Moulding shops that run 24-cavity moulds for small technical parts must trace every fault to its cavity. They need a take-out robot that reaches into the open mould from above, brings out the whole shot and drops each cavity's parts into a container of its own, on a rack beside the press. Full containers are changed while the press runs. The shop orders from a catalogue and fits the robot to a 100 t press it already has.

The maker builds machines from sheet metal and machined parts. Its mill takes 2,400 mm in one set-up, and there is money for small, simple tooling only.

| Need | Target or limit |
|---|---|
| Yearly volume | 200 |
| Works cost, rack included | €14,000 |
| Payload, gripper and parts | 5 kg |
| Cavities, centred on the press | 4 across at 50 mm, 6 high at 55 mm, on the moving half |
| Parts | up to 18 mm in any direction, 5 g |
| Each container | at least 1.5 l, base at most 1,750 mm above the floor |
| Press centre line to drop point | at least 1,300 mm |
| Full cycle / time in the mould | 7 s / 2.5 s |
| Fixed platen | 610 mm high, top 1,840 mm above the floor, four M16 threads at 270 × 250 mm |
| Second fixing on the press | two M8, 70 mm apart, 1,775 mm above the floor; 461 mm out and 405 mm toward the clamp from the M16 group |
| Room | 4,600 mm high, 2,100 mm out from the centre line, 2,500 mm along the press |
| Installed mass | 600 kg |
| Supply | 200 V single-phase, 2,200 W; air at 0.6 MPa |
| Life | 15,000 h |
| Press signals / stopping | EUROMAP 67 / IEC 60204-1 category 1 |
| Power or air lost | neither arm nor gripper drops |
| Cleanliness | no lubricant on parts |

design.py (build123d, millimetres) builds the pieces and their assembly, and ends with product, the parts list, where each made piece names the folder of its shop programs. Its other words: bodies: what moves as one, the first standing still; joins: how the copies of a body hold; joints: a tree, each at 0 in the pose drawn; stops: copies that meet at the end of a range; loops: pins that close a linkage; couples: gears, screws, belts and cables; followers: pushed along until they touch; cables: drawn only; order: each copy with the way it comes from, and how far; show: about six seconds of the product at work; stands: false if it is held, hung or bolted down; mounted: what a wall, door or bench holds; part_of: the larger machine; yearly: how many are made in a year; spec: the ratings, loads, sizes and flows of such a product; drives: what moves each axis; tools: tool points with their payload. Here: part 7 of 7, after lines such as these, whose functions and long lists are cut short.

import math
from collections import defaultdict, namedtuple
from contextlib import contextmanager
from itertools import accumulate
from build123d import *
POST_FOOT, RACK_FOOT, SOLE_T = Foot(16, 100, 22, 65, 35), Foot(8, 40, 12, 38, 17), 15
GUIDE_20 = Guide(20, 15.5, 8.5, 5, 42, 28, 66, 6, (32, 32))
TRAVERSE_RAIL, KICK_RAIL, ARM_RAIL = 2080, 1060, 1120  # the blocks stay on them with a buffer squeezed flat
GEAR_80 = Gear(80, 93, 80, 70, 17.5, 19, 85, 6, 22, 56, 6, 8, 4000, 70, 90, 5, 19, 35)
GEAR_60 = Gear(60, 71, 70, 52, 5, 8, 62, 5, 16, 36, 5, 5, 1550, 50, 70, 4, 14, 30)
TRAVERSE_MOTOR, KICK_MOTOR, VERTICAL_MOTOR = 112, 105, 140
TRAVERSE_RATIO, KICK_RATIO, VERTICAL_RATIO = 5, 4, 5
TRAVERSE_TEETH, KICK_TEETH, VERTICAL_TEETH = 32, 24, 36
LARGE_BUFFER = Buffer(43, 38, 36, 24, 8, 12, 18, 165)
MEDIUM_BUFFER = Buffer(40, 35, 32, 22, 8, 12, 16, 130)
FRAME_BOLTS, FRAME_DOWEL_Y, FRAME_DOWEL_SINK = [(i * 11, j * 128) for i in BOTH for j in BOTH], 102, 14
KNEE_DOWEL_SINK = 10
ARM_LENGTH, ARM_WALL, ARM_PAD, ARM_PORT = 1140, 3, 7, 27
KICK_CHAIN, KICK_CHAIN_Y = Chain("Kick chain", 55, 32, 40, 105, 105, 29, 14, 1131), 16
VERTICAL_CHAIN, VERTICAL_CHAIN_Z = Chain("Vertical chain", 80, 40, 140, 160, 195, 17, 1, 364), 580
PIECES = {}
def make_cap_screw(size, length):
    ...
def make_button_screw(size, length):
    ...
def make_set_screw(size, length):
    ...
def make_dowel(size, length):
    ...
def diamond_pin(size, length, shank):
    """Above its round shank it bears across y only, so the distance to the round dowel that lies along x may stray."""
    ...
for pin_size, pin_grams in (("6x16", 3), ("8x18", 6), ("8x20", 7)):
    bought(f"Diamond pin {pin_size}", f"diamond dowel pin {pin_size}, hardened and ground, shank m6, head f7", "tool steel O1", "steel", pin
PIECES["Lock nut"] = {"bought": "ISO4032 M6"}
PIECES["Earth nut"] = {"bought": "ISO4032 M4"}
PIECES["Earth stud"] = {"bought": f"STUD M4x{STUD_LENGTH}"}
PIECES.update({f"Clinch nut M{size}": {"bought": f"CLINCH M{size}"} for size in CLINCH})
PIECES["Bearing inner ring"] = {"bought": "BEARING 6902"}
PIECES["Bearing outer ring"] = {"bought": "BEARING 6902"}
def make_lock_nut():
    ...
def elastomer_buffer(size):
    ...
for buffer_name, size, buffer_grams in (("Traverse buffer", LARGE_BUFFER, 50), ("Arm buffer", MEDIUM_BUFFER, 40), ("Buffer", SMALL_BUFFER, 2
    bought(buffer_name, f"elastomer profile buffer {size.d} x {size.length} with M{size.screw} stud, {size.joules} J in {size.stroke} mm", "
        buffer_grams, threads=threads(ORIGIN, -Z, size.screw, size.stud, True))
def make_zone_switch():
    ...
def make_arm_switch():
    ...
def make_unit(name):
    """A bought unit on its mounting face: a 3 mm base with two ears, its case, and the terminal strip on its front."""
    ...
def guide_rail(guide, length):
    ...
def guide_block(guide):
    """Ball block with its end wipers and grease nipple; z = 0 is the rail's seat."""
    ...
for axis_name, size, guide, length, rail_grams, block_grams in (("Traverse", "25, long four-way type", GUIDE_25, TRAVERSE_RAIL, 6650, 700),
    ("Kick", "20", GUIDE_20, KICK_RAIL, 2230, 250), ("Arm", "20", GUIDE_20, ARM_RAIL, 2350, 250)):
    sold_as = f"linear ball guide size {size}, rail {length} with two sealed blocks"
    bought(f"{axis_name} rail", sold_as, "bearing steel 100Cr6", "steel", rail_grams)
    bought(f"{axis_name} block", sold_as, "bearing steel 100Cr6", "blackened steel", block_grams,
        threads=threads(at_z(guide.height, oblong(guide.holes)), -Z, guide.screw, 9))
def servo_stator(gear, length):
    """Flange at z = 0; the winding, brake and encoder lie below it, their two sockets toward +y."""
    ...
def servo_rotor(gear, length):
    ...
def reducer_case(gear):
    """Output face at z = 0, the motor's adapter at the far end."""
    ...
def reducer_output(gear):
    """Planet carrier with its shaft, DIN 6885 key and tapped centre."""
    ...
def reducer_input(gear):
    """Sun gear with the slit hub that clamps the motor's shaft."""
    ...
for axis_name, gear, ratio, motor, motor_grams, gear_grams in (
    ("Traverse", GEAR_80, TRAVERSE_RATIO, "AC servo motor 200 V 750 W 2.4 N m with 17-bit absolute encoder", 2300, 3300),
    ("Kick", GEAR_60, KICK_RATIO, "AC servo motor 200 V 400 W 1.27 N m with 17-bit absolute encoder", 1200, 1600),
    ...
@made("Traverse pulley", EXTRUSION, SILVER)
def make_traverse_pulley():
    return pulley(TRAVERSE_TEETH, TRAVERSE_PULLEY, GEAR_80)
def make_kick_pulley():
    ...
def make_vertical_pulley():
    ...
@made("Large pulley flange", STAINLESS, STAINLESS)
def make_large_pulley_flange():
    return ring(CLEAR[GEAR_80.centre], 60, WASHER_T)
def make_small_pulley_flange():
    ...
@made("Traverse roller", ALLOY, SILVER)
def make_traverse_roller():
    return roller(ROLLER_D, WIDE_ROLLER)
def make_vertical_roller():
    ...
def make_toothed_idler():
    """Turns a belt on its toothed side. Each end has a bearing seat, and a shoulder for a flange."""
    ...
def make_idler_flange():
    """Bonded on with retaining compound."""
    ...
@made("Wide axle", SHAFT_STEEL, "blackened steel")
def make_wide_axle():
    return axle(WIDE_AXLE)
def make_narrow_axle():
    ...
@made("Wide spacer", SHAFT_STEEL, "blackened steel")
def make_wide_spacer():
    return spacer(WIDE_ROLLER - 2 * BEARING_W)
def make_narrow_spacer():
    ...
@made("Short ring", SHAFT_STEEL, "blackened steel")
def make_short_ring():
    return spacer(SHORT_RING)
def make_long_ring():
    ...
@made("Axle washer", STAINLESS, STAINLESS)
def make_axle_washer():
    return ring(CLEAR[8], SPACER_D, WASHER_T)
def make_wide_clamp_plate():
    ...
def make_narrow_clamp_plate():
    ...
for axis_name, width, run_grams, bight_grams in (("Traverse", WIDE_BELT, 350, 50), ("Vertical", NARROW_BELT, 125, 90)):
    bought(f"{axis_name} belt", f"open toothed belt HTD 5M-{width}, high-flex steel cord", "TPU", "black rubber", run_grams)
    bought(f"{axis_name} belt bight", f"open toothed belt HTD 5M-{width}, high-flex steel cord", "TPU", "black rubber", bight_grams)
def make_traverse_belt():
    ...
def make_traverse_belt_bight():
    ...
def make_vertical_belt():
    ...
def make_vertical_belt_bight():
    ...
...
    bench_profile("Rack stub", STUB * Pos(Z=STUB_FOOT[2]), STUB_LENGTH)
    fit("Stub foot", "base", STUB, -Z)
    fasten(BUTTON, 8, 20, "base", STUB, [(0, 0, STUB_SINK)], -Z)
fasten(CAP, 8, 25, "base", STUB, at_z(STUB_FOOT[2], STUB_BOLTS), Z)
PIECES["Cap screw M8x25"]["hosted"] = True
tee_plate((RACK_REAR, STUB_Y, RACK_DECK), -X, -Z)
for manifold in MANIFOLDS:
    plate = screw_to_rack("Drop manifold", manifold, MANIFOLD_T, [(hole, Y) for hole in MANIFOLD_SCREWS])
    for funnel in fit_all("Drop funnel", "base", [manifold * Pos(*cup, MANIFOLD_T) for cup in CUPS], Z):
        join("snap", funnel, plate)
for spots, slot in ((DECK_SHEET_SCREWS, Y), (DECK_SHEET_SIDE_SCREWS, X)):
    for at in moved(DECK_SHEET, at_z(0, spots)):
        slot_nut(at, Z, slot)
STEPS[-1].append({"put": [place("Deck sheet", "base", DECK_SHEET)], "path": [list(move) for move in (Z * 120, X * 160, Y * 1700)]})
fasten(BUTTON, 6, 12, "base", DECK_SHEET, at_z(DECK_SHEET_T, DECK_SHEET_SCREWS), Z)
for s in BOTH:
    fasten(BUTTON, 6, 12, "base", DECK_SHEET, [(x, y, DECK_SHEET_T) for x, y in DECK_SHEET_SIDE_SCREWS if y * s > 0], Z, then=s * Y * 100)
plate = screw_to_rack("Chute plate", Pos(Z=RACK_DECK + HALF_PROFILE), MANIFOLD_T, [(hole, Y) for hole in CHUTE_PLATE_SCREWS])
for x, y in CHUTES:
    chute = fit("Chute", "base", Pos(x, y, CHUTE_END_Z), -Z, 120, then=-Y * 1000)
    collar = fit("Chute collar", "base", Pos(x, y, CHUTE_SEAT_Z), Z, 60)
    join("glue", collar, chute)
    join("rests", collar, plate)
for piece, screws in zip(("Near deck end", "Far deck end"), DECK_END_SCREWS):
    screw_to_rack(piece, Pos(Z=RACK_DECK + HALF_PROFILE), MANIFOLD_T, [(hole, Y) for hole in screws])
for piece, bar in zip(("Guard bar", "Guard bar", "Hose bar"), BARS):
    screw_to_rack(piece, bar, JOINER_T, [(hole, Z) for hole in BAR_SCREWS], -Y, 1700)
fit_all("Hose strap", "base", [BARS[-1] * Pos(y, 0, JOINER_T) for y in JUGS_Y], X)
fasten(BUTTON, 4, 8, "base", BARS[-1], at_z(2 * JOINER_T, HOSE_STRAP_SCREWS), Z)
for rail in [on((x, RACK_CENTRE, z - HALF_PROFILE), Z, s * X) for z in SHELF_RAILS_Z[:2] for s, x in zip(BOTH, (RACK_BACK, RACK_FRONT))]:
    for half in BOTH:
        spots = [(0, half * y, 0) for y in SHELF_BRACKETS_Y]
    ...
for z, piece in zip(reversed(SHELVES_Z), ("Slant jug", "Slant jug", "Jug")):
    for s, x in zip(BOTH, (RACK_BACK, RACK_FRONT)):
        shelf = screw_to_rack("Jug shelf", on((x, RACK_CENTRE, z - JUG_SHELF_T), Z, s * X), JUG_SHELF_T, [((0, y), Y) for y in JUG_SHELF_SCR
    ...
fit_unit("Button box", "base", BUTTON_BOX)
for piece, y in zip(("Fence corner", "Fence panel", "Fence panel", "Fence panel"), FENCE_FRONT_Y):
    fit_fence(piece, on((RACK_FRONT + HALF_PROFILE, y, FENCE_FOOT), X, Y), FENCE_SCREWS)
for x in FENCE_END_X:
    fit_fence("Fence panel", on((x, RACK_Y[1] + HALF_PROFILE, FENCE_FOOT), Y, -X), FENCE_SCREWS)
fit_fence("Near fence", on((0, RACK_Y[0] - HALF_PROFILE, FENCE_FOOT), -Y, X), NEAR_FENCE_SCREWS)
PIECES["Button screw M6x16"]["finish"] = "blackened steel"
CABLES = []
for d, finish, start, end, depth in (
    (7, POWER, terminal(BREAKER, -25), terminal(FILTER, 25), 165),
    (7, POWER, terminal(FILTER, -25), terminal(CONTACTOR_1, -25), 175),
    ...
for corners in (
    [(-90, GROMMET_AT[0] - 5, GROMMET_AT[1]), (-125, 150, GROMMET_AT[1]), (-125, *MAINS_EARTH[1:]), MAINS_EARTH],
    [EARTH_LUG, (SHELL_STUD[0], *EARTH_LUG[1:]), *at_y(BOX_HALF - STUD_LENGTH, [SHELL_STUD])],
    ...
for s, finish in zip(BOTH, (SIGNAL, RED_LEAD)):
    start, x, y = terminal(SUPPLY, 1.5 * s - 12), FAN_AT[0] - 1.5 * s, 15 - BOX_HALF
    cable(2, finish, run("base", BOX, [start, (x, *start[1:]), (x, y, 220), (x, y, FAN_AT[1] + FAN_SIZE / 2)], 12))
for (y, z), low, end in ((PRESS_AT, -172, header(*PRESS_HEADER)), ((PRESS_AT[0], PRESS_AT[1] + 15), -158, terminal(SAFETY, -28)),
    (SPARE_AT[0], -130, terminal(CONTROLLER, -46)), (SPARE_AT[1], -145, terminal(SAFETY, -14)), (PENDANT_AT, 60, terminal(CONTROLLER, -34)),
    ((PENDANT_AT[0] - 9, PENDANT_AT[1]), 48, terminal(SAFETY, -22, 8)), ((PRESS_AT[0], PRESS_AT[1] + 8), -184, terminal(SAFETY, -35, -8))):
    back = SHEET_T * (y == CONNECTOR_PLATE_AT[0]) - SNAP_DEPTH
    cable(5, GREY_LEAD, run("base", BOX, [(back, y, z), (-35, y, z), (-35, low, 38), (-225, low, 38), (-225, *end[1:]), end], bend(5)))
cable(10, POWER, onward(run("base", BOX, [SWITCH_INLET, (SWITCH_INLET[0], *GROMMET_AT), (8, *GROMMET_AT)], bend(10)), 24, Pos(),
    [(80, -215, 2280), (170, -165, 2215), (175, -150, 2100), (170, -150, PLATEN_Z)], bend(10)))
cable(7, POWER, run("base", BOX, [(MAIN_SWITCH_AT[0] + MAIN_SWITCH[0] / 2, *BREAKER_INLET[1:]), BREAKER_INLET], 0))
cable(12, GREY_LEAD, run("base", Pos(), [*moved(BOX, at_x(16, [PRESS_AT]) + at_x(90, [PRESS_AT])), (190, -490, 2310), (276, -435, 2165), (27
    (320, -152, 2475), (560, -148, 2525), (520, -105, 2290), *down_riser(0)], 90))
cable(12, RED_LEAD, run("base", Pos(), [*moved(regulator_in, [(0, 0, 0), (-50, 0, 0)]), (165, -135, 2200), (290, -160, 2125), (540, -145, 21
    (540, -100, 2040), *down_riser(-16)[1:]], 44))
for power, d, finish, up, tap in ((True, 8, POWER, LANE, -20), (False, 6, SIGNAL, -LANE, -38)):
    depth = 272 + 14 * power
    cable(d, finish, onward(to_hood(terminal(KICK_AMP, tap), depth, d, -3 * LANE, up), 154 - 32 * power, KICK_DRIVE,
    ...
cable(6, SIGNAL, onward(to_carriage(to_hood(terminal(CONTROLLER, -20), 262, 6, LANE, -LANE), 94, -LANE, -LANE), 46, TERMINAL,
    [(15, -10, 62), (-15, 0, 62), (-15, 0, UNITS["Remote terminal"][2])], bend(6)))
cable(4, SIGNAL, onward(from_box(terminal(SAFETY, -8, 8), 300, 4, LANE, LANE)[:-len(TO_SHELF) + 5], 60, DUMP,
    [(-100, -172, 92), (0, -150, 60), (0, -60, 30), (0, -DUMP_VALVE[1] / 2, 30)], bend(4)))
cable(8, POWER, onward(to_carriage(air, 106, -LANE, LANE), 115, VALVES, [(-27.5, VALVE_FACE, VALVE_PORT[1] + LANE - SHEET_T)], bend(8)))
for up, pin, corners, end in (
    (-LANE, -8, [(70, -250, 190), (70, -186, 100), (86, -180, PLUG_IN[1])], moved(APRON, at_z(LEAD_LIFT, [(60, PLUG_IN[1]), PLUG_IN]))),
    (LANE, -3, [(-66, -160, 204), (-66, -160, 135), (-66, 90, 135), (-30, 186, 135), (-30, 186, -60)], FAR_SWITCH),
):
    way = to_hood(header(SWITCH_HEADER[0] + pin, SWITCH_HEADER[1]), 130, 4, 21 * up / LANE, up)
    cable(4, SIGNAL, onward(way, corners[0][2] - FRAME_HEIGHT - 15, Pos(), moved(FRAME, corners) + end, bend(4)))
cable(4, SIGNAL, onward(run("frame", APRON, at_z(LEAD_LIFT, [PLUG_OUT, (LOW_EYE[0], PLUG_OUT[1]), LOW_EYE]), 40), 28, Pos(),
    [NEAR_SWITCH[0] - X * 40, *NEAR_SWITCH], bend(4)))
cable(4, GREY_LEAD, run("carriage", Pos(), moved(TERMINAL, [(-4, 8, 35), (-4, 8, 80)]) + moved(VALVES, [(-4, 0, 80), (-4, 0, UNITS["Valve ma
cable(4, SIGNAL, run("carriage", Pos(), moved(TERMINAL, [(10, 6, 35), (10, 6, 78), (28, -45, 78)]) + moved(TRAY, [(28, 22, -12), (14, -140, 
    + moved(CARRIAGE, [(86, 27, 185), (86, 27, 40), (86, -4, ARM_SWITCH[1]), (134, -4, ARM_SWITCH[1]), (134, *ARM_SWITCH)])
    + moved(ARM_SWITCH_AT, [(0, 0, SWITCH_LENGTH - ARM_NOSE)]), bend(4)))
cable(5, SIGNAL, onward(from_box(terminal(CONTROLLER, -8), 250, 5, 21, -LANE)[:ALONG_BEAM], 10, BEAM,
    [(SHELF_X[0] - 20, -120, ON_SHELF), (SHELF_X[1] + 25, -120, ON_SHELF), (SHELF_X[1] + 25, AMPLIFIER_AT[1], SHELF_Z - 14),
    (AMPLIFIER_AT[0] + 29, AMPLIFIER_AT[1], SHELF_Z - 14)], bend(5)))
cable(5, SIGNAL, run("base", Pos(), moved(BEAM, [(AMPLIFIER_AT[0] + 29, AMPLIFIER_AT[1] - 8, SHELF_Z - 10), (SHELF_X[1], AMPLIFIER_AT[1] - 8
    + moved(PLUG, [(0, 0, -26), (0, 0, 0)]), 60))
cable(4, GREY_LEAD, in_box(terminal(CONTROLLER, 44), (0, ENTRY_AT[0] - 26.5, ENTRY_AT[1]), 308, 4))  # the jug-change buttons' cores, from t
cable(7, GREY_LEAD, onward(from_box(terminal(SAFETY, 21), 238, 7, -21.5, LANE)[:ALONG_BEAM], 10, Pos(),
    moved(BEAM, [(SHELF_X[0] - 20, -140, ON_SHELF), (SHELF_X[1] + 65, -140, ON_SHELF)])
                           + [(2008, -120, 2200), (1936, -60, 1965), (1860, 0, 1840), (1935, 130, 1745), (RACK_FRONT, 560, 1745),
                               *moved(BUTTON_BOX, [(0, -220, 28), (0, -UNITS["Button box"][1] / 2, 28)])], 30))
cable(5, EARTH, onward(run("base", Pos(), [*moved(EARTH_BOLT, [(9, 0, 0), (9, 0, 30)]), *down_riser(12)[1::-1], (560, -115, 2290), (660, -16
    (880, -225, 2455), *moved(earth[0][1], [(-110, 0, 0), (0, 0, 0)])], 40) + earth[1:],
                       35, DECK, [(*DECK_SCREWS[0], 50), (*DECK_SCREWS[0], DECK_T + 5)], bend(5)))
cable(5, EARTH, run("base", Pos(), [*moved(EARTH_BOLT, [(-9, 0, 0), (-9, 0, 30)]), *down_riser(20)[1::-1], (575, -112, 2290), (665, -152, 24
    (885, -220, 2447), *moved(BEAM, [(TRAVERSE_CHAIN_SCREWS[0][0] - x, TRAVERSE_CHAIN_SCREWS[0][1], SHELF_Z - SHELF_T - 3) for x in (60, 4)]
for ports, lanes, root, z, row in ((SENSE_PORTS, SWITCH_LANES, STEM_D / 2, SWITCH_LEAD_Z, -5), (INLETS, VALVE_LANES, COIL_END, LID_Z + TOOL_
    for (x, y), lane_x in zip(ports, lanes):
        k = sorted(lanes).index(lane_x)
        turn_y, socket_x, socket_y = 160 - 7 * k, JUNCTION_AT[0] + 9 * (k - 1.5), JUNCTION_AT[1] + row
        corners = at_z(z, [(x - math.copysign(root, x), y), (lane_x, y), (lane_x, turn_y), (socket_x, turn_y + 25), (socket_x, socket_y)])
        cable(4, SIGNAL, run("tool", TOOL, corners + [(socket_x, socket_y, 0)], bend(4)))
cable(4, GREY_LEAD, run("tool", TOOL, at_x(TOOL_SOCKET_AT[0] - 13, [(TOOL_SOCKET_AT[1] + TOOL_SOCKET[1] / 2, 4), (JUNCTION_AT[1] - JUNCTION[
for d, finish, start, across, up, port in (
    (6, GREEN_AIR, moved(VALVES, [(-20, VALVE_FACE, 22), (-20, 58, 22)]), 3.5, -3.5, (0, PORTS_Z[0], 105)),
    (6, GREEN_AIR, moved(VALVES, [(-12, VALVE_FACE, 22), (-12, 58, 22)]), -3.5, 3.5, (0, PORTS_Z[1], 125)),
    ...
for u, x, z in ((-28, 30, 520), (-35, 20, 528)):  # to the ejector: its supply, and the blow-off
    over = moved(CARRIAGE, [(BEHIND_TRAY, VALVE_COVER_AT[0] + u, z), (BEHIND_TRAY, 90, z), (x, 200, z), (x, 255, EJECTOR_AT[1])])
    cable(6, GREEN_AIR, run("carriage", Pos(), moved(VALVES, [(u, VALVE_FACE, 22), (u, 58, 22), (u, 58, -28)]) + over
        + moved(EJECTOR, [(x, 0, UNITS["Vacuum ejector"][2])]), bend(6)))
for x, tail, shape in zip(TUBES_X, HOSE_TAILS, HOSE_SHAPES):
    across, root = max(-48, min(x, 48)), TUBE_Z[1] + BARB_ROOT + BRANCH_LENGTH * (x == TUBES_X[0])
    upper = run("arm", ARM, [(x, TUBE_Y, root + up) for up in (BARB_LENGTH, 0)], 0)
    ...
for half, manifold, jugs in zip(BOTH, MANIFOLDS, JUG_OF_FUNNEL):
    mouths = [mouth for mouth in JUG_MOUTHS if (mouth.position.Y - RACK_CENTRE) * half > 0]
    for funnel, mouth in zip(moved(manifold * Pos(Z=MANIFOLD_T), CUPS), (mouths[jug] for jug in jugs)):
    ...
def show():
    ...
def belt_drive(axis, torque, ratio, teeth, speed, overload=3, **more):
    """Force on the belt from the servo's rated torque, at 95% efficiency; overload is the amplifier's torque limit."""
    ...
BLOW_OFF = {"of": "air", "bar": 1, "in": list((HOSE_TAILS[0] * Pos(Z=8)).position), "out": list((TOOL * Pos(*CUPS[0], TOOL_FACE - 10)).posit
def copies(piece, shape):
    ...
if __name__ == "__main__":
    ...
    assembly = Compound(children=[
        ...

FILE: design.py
        *copies("Traverse buffer", elastomer_buffer(LARGE_BUFFER)),  # Traverse buffer
        *copies("Traverse belt", make_traverse_belt()),  # Traverse belt
        *copies("Traverse belt bight", make_traverse_belt_bight()),  # Traverse belt bight
        *copies("Wide clamp plate", make_wide_clamp_plate()),  # Wide clamp plate
        *copies("Zone switch", make_zone_switch()),  # Zone switch
        *copies("Motor deck", make_motor_deck()),  # Motor deck
        *copies("Kick reducer", reducer_case(GEAR_60)),  # Kick reducer
        *copies("Kick reducer output", reducer_output(GEAR_60)),  # Kick reducer output
        *copies("Kick reducer input", reducer_input(GEAR_60)),  # Kick reducer input
        *copies("Kick motor", servo_stator(GEAR_60, KICK_MOTOR)),  # Kick motor
        *copies("Kick rotor", servo_rotor(GEAR_60, KICK_MOTOR)),  # Kick rotor
        *copies("Kick pulley", make_kick_pulley()),  # Kick pulley
        *copies("Small pulley flange", make_small_pulley_flange()),  # Small pulley flange
        *copies("Hood clip", make_hood_clip()),  # Hood clip
        *copies("Cover pad", make_cover_pad()),  # Cover pad
        *copies("Idler plate", make_idler_plate()),  # Idler plate
        *copies("Toothed idler", make_toothed_idler()),  # Toothed idler
        *copies("Idler flange", make_idler_flange()),  # Idler flange
        *copies("Narrow spacer", make_narrow_spacer()),  # Narrow spacer
        *copies("Narrow axle", make_narrow_axle()),  # Narrow axle
        *copies("Kick belt", make_kick_belt()),  # Kick belt
        *copies("Jack lug", make_jack_lug()),  # Jack lug
        *copies("Lock nut", make_lock_nut()),  # Lock nut
        *copies("Kick belt post", make_kick_belt_post()),  # Kick belt post
        *copies("Kick belt jaw", make_kick_belt_jaw()),  # Kick belt jaw
        *copies("Frame end plate", make_frame_end_plate()),  # Frame end plate
        *copies("Side plate", make_side_plate()),  # Side plate

        *copies("Upright plate", make_upright_plate()),  # Upright plate
        *copies("Arm block", guide_block(GUIDE_20)),  # Arm block
        *copies("Vertical roller", make_vertical_roller()),  # Vertical roller
        *copies("Long ring", make_long_ring()),  # Long ring
        *copies("Upright knee", make_upright_knee()),  # Upright knee
        *copies("Upright brace", make_upright_brace()),  # Upright brace
        *copies("Arm striker", make_arm_striker()),  # Arm striker
        *copies("Arm switch", make_arm_switch()),  # Arm switch
        *copies("Vertical reducer", reducer_case(GEAR_80)),  # Vertical reducer
        *copies("Vertical reducer output", reducer_output(GEAR_80)),  # Vertical reducer output
        *copies("Vertical reducer input", reducer_input(GEAR_80)),  # Vertical reducer input
        *copies("Vertical motor", servo_stator(GEAR_80, VERTICAL_MOTOR)),  # Vertical motor
        *copies("Vertical rotor", servo_rotor(GEAR_80, VERTICAL_MOTOR)),  # Vertical rotor
        *copies("Vertical pulley", make_vertical_pulley()),  # Vertical pulley
        *copies("Arm", make_arm()),  # Arm
        *copies("Arm rail", guide_rail(GUIDE_20, ARM_RAIL)),  # Arm rail
        *copies("Arm head plate", make_arm_head_plate()),  # Arm head plate
        *copies("Arm buffer", elastomer_buffer(MEDIUM_BUFFER)),  # Arm buffer
        *copies("Arm grommet", make_arm_grommet()),  # Arm grommet
        *copies("Arm belt hanger", make_arm_belt_hanger()),  # Arm belt hanger
        *copies("Arm belt anchor", make_arm_belt_anchor()),  # Arm belt anchor
        *copies("Vertical belt", make_vertical_belt()),  # Vertical belt
        *copies("Vertical belt bight", make_vertical_belt_bight()),  # Vertical belt bight
        *copies("Narrow clamp plate", make_narrow_clamp_plate()),  # Narrow clamp plate
        *copies("Wrist base", make_wrist_base()),  # Wrist base
        *copies("Fork head", make_fork_head()),  # Fork head
        *copies("Wrist counter cheek", make_wrist_counter_cheek()),  # Wrist counter cheek
        *copies("Wrist cheek", make_wrist_cheek()),  # Wrist cheek
        *copies("Wrist cylinder", make_wrist_cylinder()),  # Wrist cylinder
        *copies("Wrist piston", make_wrist_piston()),  # Wrist piston
        *copies("Rod clevis", make_rod_clevis()),  # Rod clevis
        *copies("Wrist link", make_wrist_link()),  # Wrist link
        *copies("Link bush", make_link_bush()),  # Link bush
        *copies("Wrist lever", make_wrist_lever()),  # Wrist lever
        *copies("Wrist flange", make_wrist_flange()),  # Wrist flange
        *copies("Clevis pin", make_clevis_pin()),  # Clevis pin
        *copies("Pin clip", make_pin_clip()),  # Pin clip
        *copies("Damper bar", make_damper_bar()),  # Damper bar
        *copies("Shock absorber", make_shock_absorber()),  # Shock absorber
        *copies("Shock absorber plunger", make_shock_absorber_plunger()),  # Shock absorber plunger
        *copies("Tool plate", make_tool_plate()),  # Tool plate
        *copies("Tool gasket", make_tool_gasket()),  # Tool gasket
        *copies("Tool lid", make_tool_lid()),  # Tool lid
        *copies("Tool pillar", make_tool_pillar()),  # Tool pillar
        *copies("Tool carrier", make_tool_carrier()),  # Tool carrier
        *copies("Tool junction box", make_tool_unit("Tool junction box")),  # Tool junction box
        *copies("Tool socket", make_tool_unit("Tool socket")),  # Tool socket
        *copies("Vacuum switch", make_vacuum_switch()),  # Vacuum switch
        *copies("Vacuum valve", make_vacuum_valve()),  # Vacuum valve
        *copies("Hose tail", make_hose_tail()),  # Hose tail
        *copies("Suction cup", make_suction_cup()),  # Suction cup
        *copies("Suction tube", make_suction_tube()),  # Suction tube
        *copies("Tube coupling", make_tube_coupling()),  # Tube coupling
        *copies("Hose branch", make_hose_branch()),  # Hose branch
        *copies("Tube saddle", make_tube_saddle()),  # Tube saddle
        *copies("Tube strap", make_tube_strap()),  # Tube strap
        *copies("Chain mast", make_chain_mast()),  # Chain mast
        *copies("Vacuum ejector", make_unit("Vacuum ejector")),  # Vacuum ejector
        *copies("Arm chain bracket", make_arm_chain_bracket()),  # Arm chain bracket
        *copies("Vertical chain fixed end", chain_link(VERTICAL_CHAIN, "fixed")),  # Vertical chain fixed end
        *copies("Vertical chain link", chain_link(VERTICAL_CHAIN)),  # Vertical chain link
        *copies("Vertical chain moving end", chain_link(VERTICAL_CHAIN, "moving")),  # Vertical chain moving end
        *copies("Chain angle", make_chain_angle()),  # Chain angle
        *copies("Kick chain fixed end", chain_link(KICK_CHAIN, "fixed")),  # Kick chain fixed end
        *copies("Kick chain link", chain_link(KICK_CHAIN)),  # Kick chain link
        *copies("Kick chain moving end", chain_link(KICK_CHAIN, "moving")),  # Kick chain moving end
        *copies("Valve pillar", make_valve_pillar()),  # Valve pillar
        *copies("Valve tray", make_valve_tray()),  # Valve tray
        *copies("Tray grommet", make_tray_grommet()),  # Tray grommet
        *copies("Valve manifold", make_unit("Valve manifold")),  # Valve manifold
        *copies("Remote terminal", make_unit("Remote terminal")),  # Remote terminal
        *copies("Valve cover", make_valve_cover()),  # Valve cover
        *copies("Hood", make_hood()),  # Hood
        *copies("Rack front post", make_rack_front_post()),  # Rack front post
        *copies("Rack back post", make_rack_back_post()),  # Rack back post
        *copies("Rack foot", levelling_foot(RACK_FOOT)),  # Rack foot
        *copies("Rack cross rail", make_rack_cross_rail()),  # Rack cross rail
        *copies("Rack upright", make_rack_upright()),  # Rack upright
        *copies("Rack long rail", make_rack_long_rail()),  # Rack long rail
        *copies("Slot nut", make_slot_nut()),  # Slot nut
        *copies("Double slot nut", make_long_nut(2)),  # Double slot nut
        *copies("Triple slot nut", make_long_nut(3)),  # Triple slot nut
        *copies("Corner plate", make_corner_plate()),  # Corner plate
        *copies("Tee plate", make_tee_plate()),  # Tee plate
        *copies("Profile cap", make_profile_cap()),  # Profile cap
        *copies("Stub foot", make_stub_foot()),  # Stub foot
        *copies("Rack stub", make_rack_stub()),  # Rack stub
        *copies("Drop manifold", make_drop_manifold()),  # Drop manifold
        *copies("Drop funnel", make_drop_funnel()),  # Drop funnel
        *copies("Deck sheet", make_deck_sheet()),  # Deck sheet
        *copies("Chute plate", make_chute_plate()),  # Chute plate
        *copies("Chute", make_chute()),  # Chute
        *copies("Chute collar", make_chute_collar()),  # Chute collar
        *copies("Near deck end", make_near_deck_end()),  # Near deck end
        *copies("Far deck end", make_far_deck_end()),  # Far deck end
        *copies("Guard bar", make_guard_bar()),  # Guard bar
        *copies("Hose bar", make_hose_bar()),  # Hose bar
        *copies("Hose strap", make_hose_strap()),  # Hose strap
        *copies("Jug bar", make_jug_bar()),  # Jug bar
        *copies("Shelf bracket", make_shelf_bracket()),  # Shelf bracket
        *copies("Jug shelf", make_jug_shelf()),  # Jug shelf
        *copies("Jug", jug(*JUG_NECKS["Jug"])),  # Jug
        *copies("Slant jug", jug(*JUG_NECKS["Slant jug"])),  # Slant jug
        *copies("Jug cap", make_jug_cap()),  # Jug cap
        *copies("Button box", make_button_box()),  # Button box
        *copies("Fence spacer", make_fence_spacer()),  # Fence spacer
        *copies("Fence corner", make_fence_corner()),  # Fence corner
        *copies("Fence panel", make_fence_panel()),  # Fence panel
        *copies("Near fence", make_near_fence()),  # Near fence
        *copies("Button screw M3x6", make_button_screw(3, 6)),  # Button screw M3x6
        *copies("Button screw M4x8", make_button_screw(4, 8)),  # Button screw M4x8
        *copies("Button screw M4x10", make_button_screw(4, 10)),  # Button screw M4x10
        *copies("Button screw M4x12", make_button_screw(4, 12)),  # Button screw M4x12
        *copies("Button screw M4x16", make_button_screw(4, 16)),  # Button screw M4x16
        *copies("Button screw M5x8", make_button_screw(5, 8)),  # Button screw M5x8
        *copies("Button screw M5x10", make_button_screw(5, 10)),  # Button screw M5x10
        *copies("Button screw M5x12", make_button_screw(5, 12)),  # Button screw M5x12
        *copies("Button screw M5x16", make_button_screw(5, 16)),  # Button screw M5x16
        *copies("Button screw M5x25", make_button_screw(5, 25)),  # Button screw M5x25
        *copies("Button screw M6x12", make_button_screw(6, 12)),  # Button screw M6x12
        *copies("Button screw M6x16", make_button_screw(6, 16)),  # Button screw M6x16
        *copies("Button screw M6x25", make_button_screw(6, 25)),  # Button screw M6x25
        *copies("Button screw M8x20", make_button_screw(8, 20)),  # Button screw M8x20
        *copies("Button screw M8x60", make_button_screw(8, 60)),  # Button screw M8x60
        *copies("Cap screw M4x6", make_cap_screw(4, 6)),  # Cap screw M4x6
        *copies("Cap screw M4x8", make_cap_screw(4, 8)),  # Cap screw M4x8
        *copies("Cap screw M4x16", make_cap_screw(4, 16)),  # Cap screw M4x16
        *copies("Cap screw M4x25", make_cap_screw(4, 25)),  # Cap screw M4x25
        *copies("Cap screw M4x40", make_cap_screw(4, 40)),  # Cap screw M4x40
        *copies("Cap screw M5x12", make_cap_screw(5, 12)),  # Cap screw M5x12
        *copies("Cap screw M5x16", make_cap_screw(5, 16)),  # Cap screw M5x16
        *copies("Cap screw M5x20", make_cap_screw(5, 20)),  # Cap screw M5x20
        *copies("Cap screw M5x30", make_cap_screw(5, 30)),  # Cap screw M5x30
        *copies("Cap screw M5x40", make_cap_screw(5, 40)),  # Cap screw M5x40
        *copies("Cap screw M5x50", make_cap_screw(5, 50)),  # Cap screw M5x50
        *copies("Cap screw M5x60", make_cap_screw(5, 60)),  # Cap screw M5x60
        *copies("Cap screw M6x12", make_cap_screw(6, 12)),  # Cap screw M6x12
        *copies("Cap screw M6x16", make_cap_screw(6, 16)),  # Cap screw M6x16
        *copies("Cap screw M6x20", make_cap_screw(6, 20)),  # Cap screw M6x20
        *copies("Cap screw M6x25", make_cap_screw(6, 25)),  # Cap screw M6x25
        *copies("Cap screw M6x30", make_cap_screw(6, 30)),  # Cap screw M6x30
        *copies("Cap screw M6x35", make_cap_screw(6, 35)),  # Cap screw M6x35
        *copies("Cap screw M6x55", make_cap_screw(6, 55)),  # Cap screw M6x55
        *copies("Cap screw M6x60", make_cap_screw(6, 60)),  # Cap screw M6x60
        *copies("Cap screw M6x70", make_cap_screw(6, 70)),  # Cap screw M6x70
        *copies("Cap screw M6x100", make_cap_screw(6, 100)),  # Cap screw M6x100
        *copies("Cap screw M8x16", make_cap_screw(8, 16)),  # Cap screw M8x16
        *copies("Cap screw M8x25", make_cap_screw(8, 25)),  # Cap screw M8x25
        *copies("Cap screw M8x30", make_cap_screw(8, 30)),  # Cap screw M8x30
        *copies("Cap screw M8x40", make_cap_screw(8, 40)),  # Cap screw M8x40
        *copies("Cap screw M10x30", make_cap_screw(10, 30)),  # Cap screw M10x30
        *copies("Cap screw M10x80", make_cap_screw(10, 80)),  # Cap screw M10x80
        *copies("Cap screw M12x35", make_cap_screw(12, 35)),  # Cap screw M12x35
        *copies("Cap screw M16x45", make_cap_screw(16, 45)),  # Cap screw M16x45
        *copies("Dowel 6x16", make_dowel(6, 16)),  # Dowel 6x16
        *copies("Dowel 8x20", make_dowel(8, 20)),  # Dowel 8x20
        *copies("Dowel 8x30", make_dowel(8, 30)),  # Dowel 8x30
        *copies("Diamond pin 6x16", diamond_pin(6, 16, ARM_PAD)),  # Diamond pin 6x16
        *copies("Diamond pin 8x18", diamond_pin(8, 18, KNEE_DOWEL_SINK)),  # Diamond pin 8x18
        *copies("Diamond pin 8x20", diamond_pin(8, 20, FRAME_DOWEL_SINK)),  # Diamond pin 8x20
        *copies("Set screw M6x40", make_set_screw(6, 40)),  # Set screw M6x40
        *copies("Set screw M8x10", make_set_screw(8, 10)),  # Set screw M8x10
        *copies("Set screw M10x20", make_set_screw(10, 20)),  # Set screw M10x20
    ])

product = {
    "name": "Top-entry take-out robot with cavity-separating rack",
    "yearly": 200,
    "part_of": "injection moulding machine",  # a machine of its own that is bolted onto one
    "pieces": PIECES,
    "bodies": dict(BODIES),
    "joins": JOINS,  # screws that ride on the axes, and the rails' screws, go in with medium threadlocker
    "joints": JOINTS,
    "stops": STOPS,
    "loops": LOOPS,
    "followers": FOLLOWERS,
    "couples": sorted(COUPLES, key=lambda couple: "unit" in couple),
    "drives": [
        belt_drive("Traverse", 2.4, TRAVERSE_RATIO, TRAVERSE_TEETH, 1600),
        belt_drive("Kick", 1.27, KICK_RATIO, KICK_TEETH, 1500),
        belt_drive("Vertical", 2.4, VERTICAL_RATIO, VERTICAL_TEETH, 2000, overload=2, brake=True),  # limited for the wrist's sake, at 3,333 rpm; the brake holds 419 N
        # At 0.49 MPa. Rated: 808 N on the rod's side, on 18 mm of lever with the tool down; flipped, 962 N hold it with 21 N m; peak: on the 28 mm in the middle
        {"joint": "wrist", "by": ["Wrist cylinder-1", "Wrist piston-1"], "rated": 14.5, "peak": 27, "speed": 225},
    ],
    "tools": [{"on": "Wrist flange-1", "at": list(TOOL.position), "payload_kg": 5}],
    "cables": CABLES,
    "order": STEPS[0],
    "show": show(),
    "stands": False,
    "mounted": ["Riser foot-1", "Stub foot-1"],  # bolted to the moulding machine; the post and the rack's legs stand on levelling feet
    "spec": {"grams": 465000, "volts": 200, "watts": 2200, "flows": [BLOW_OFF]},
}
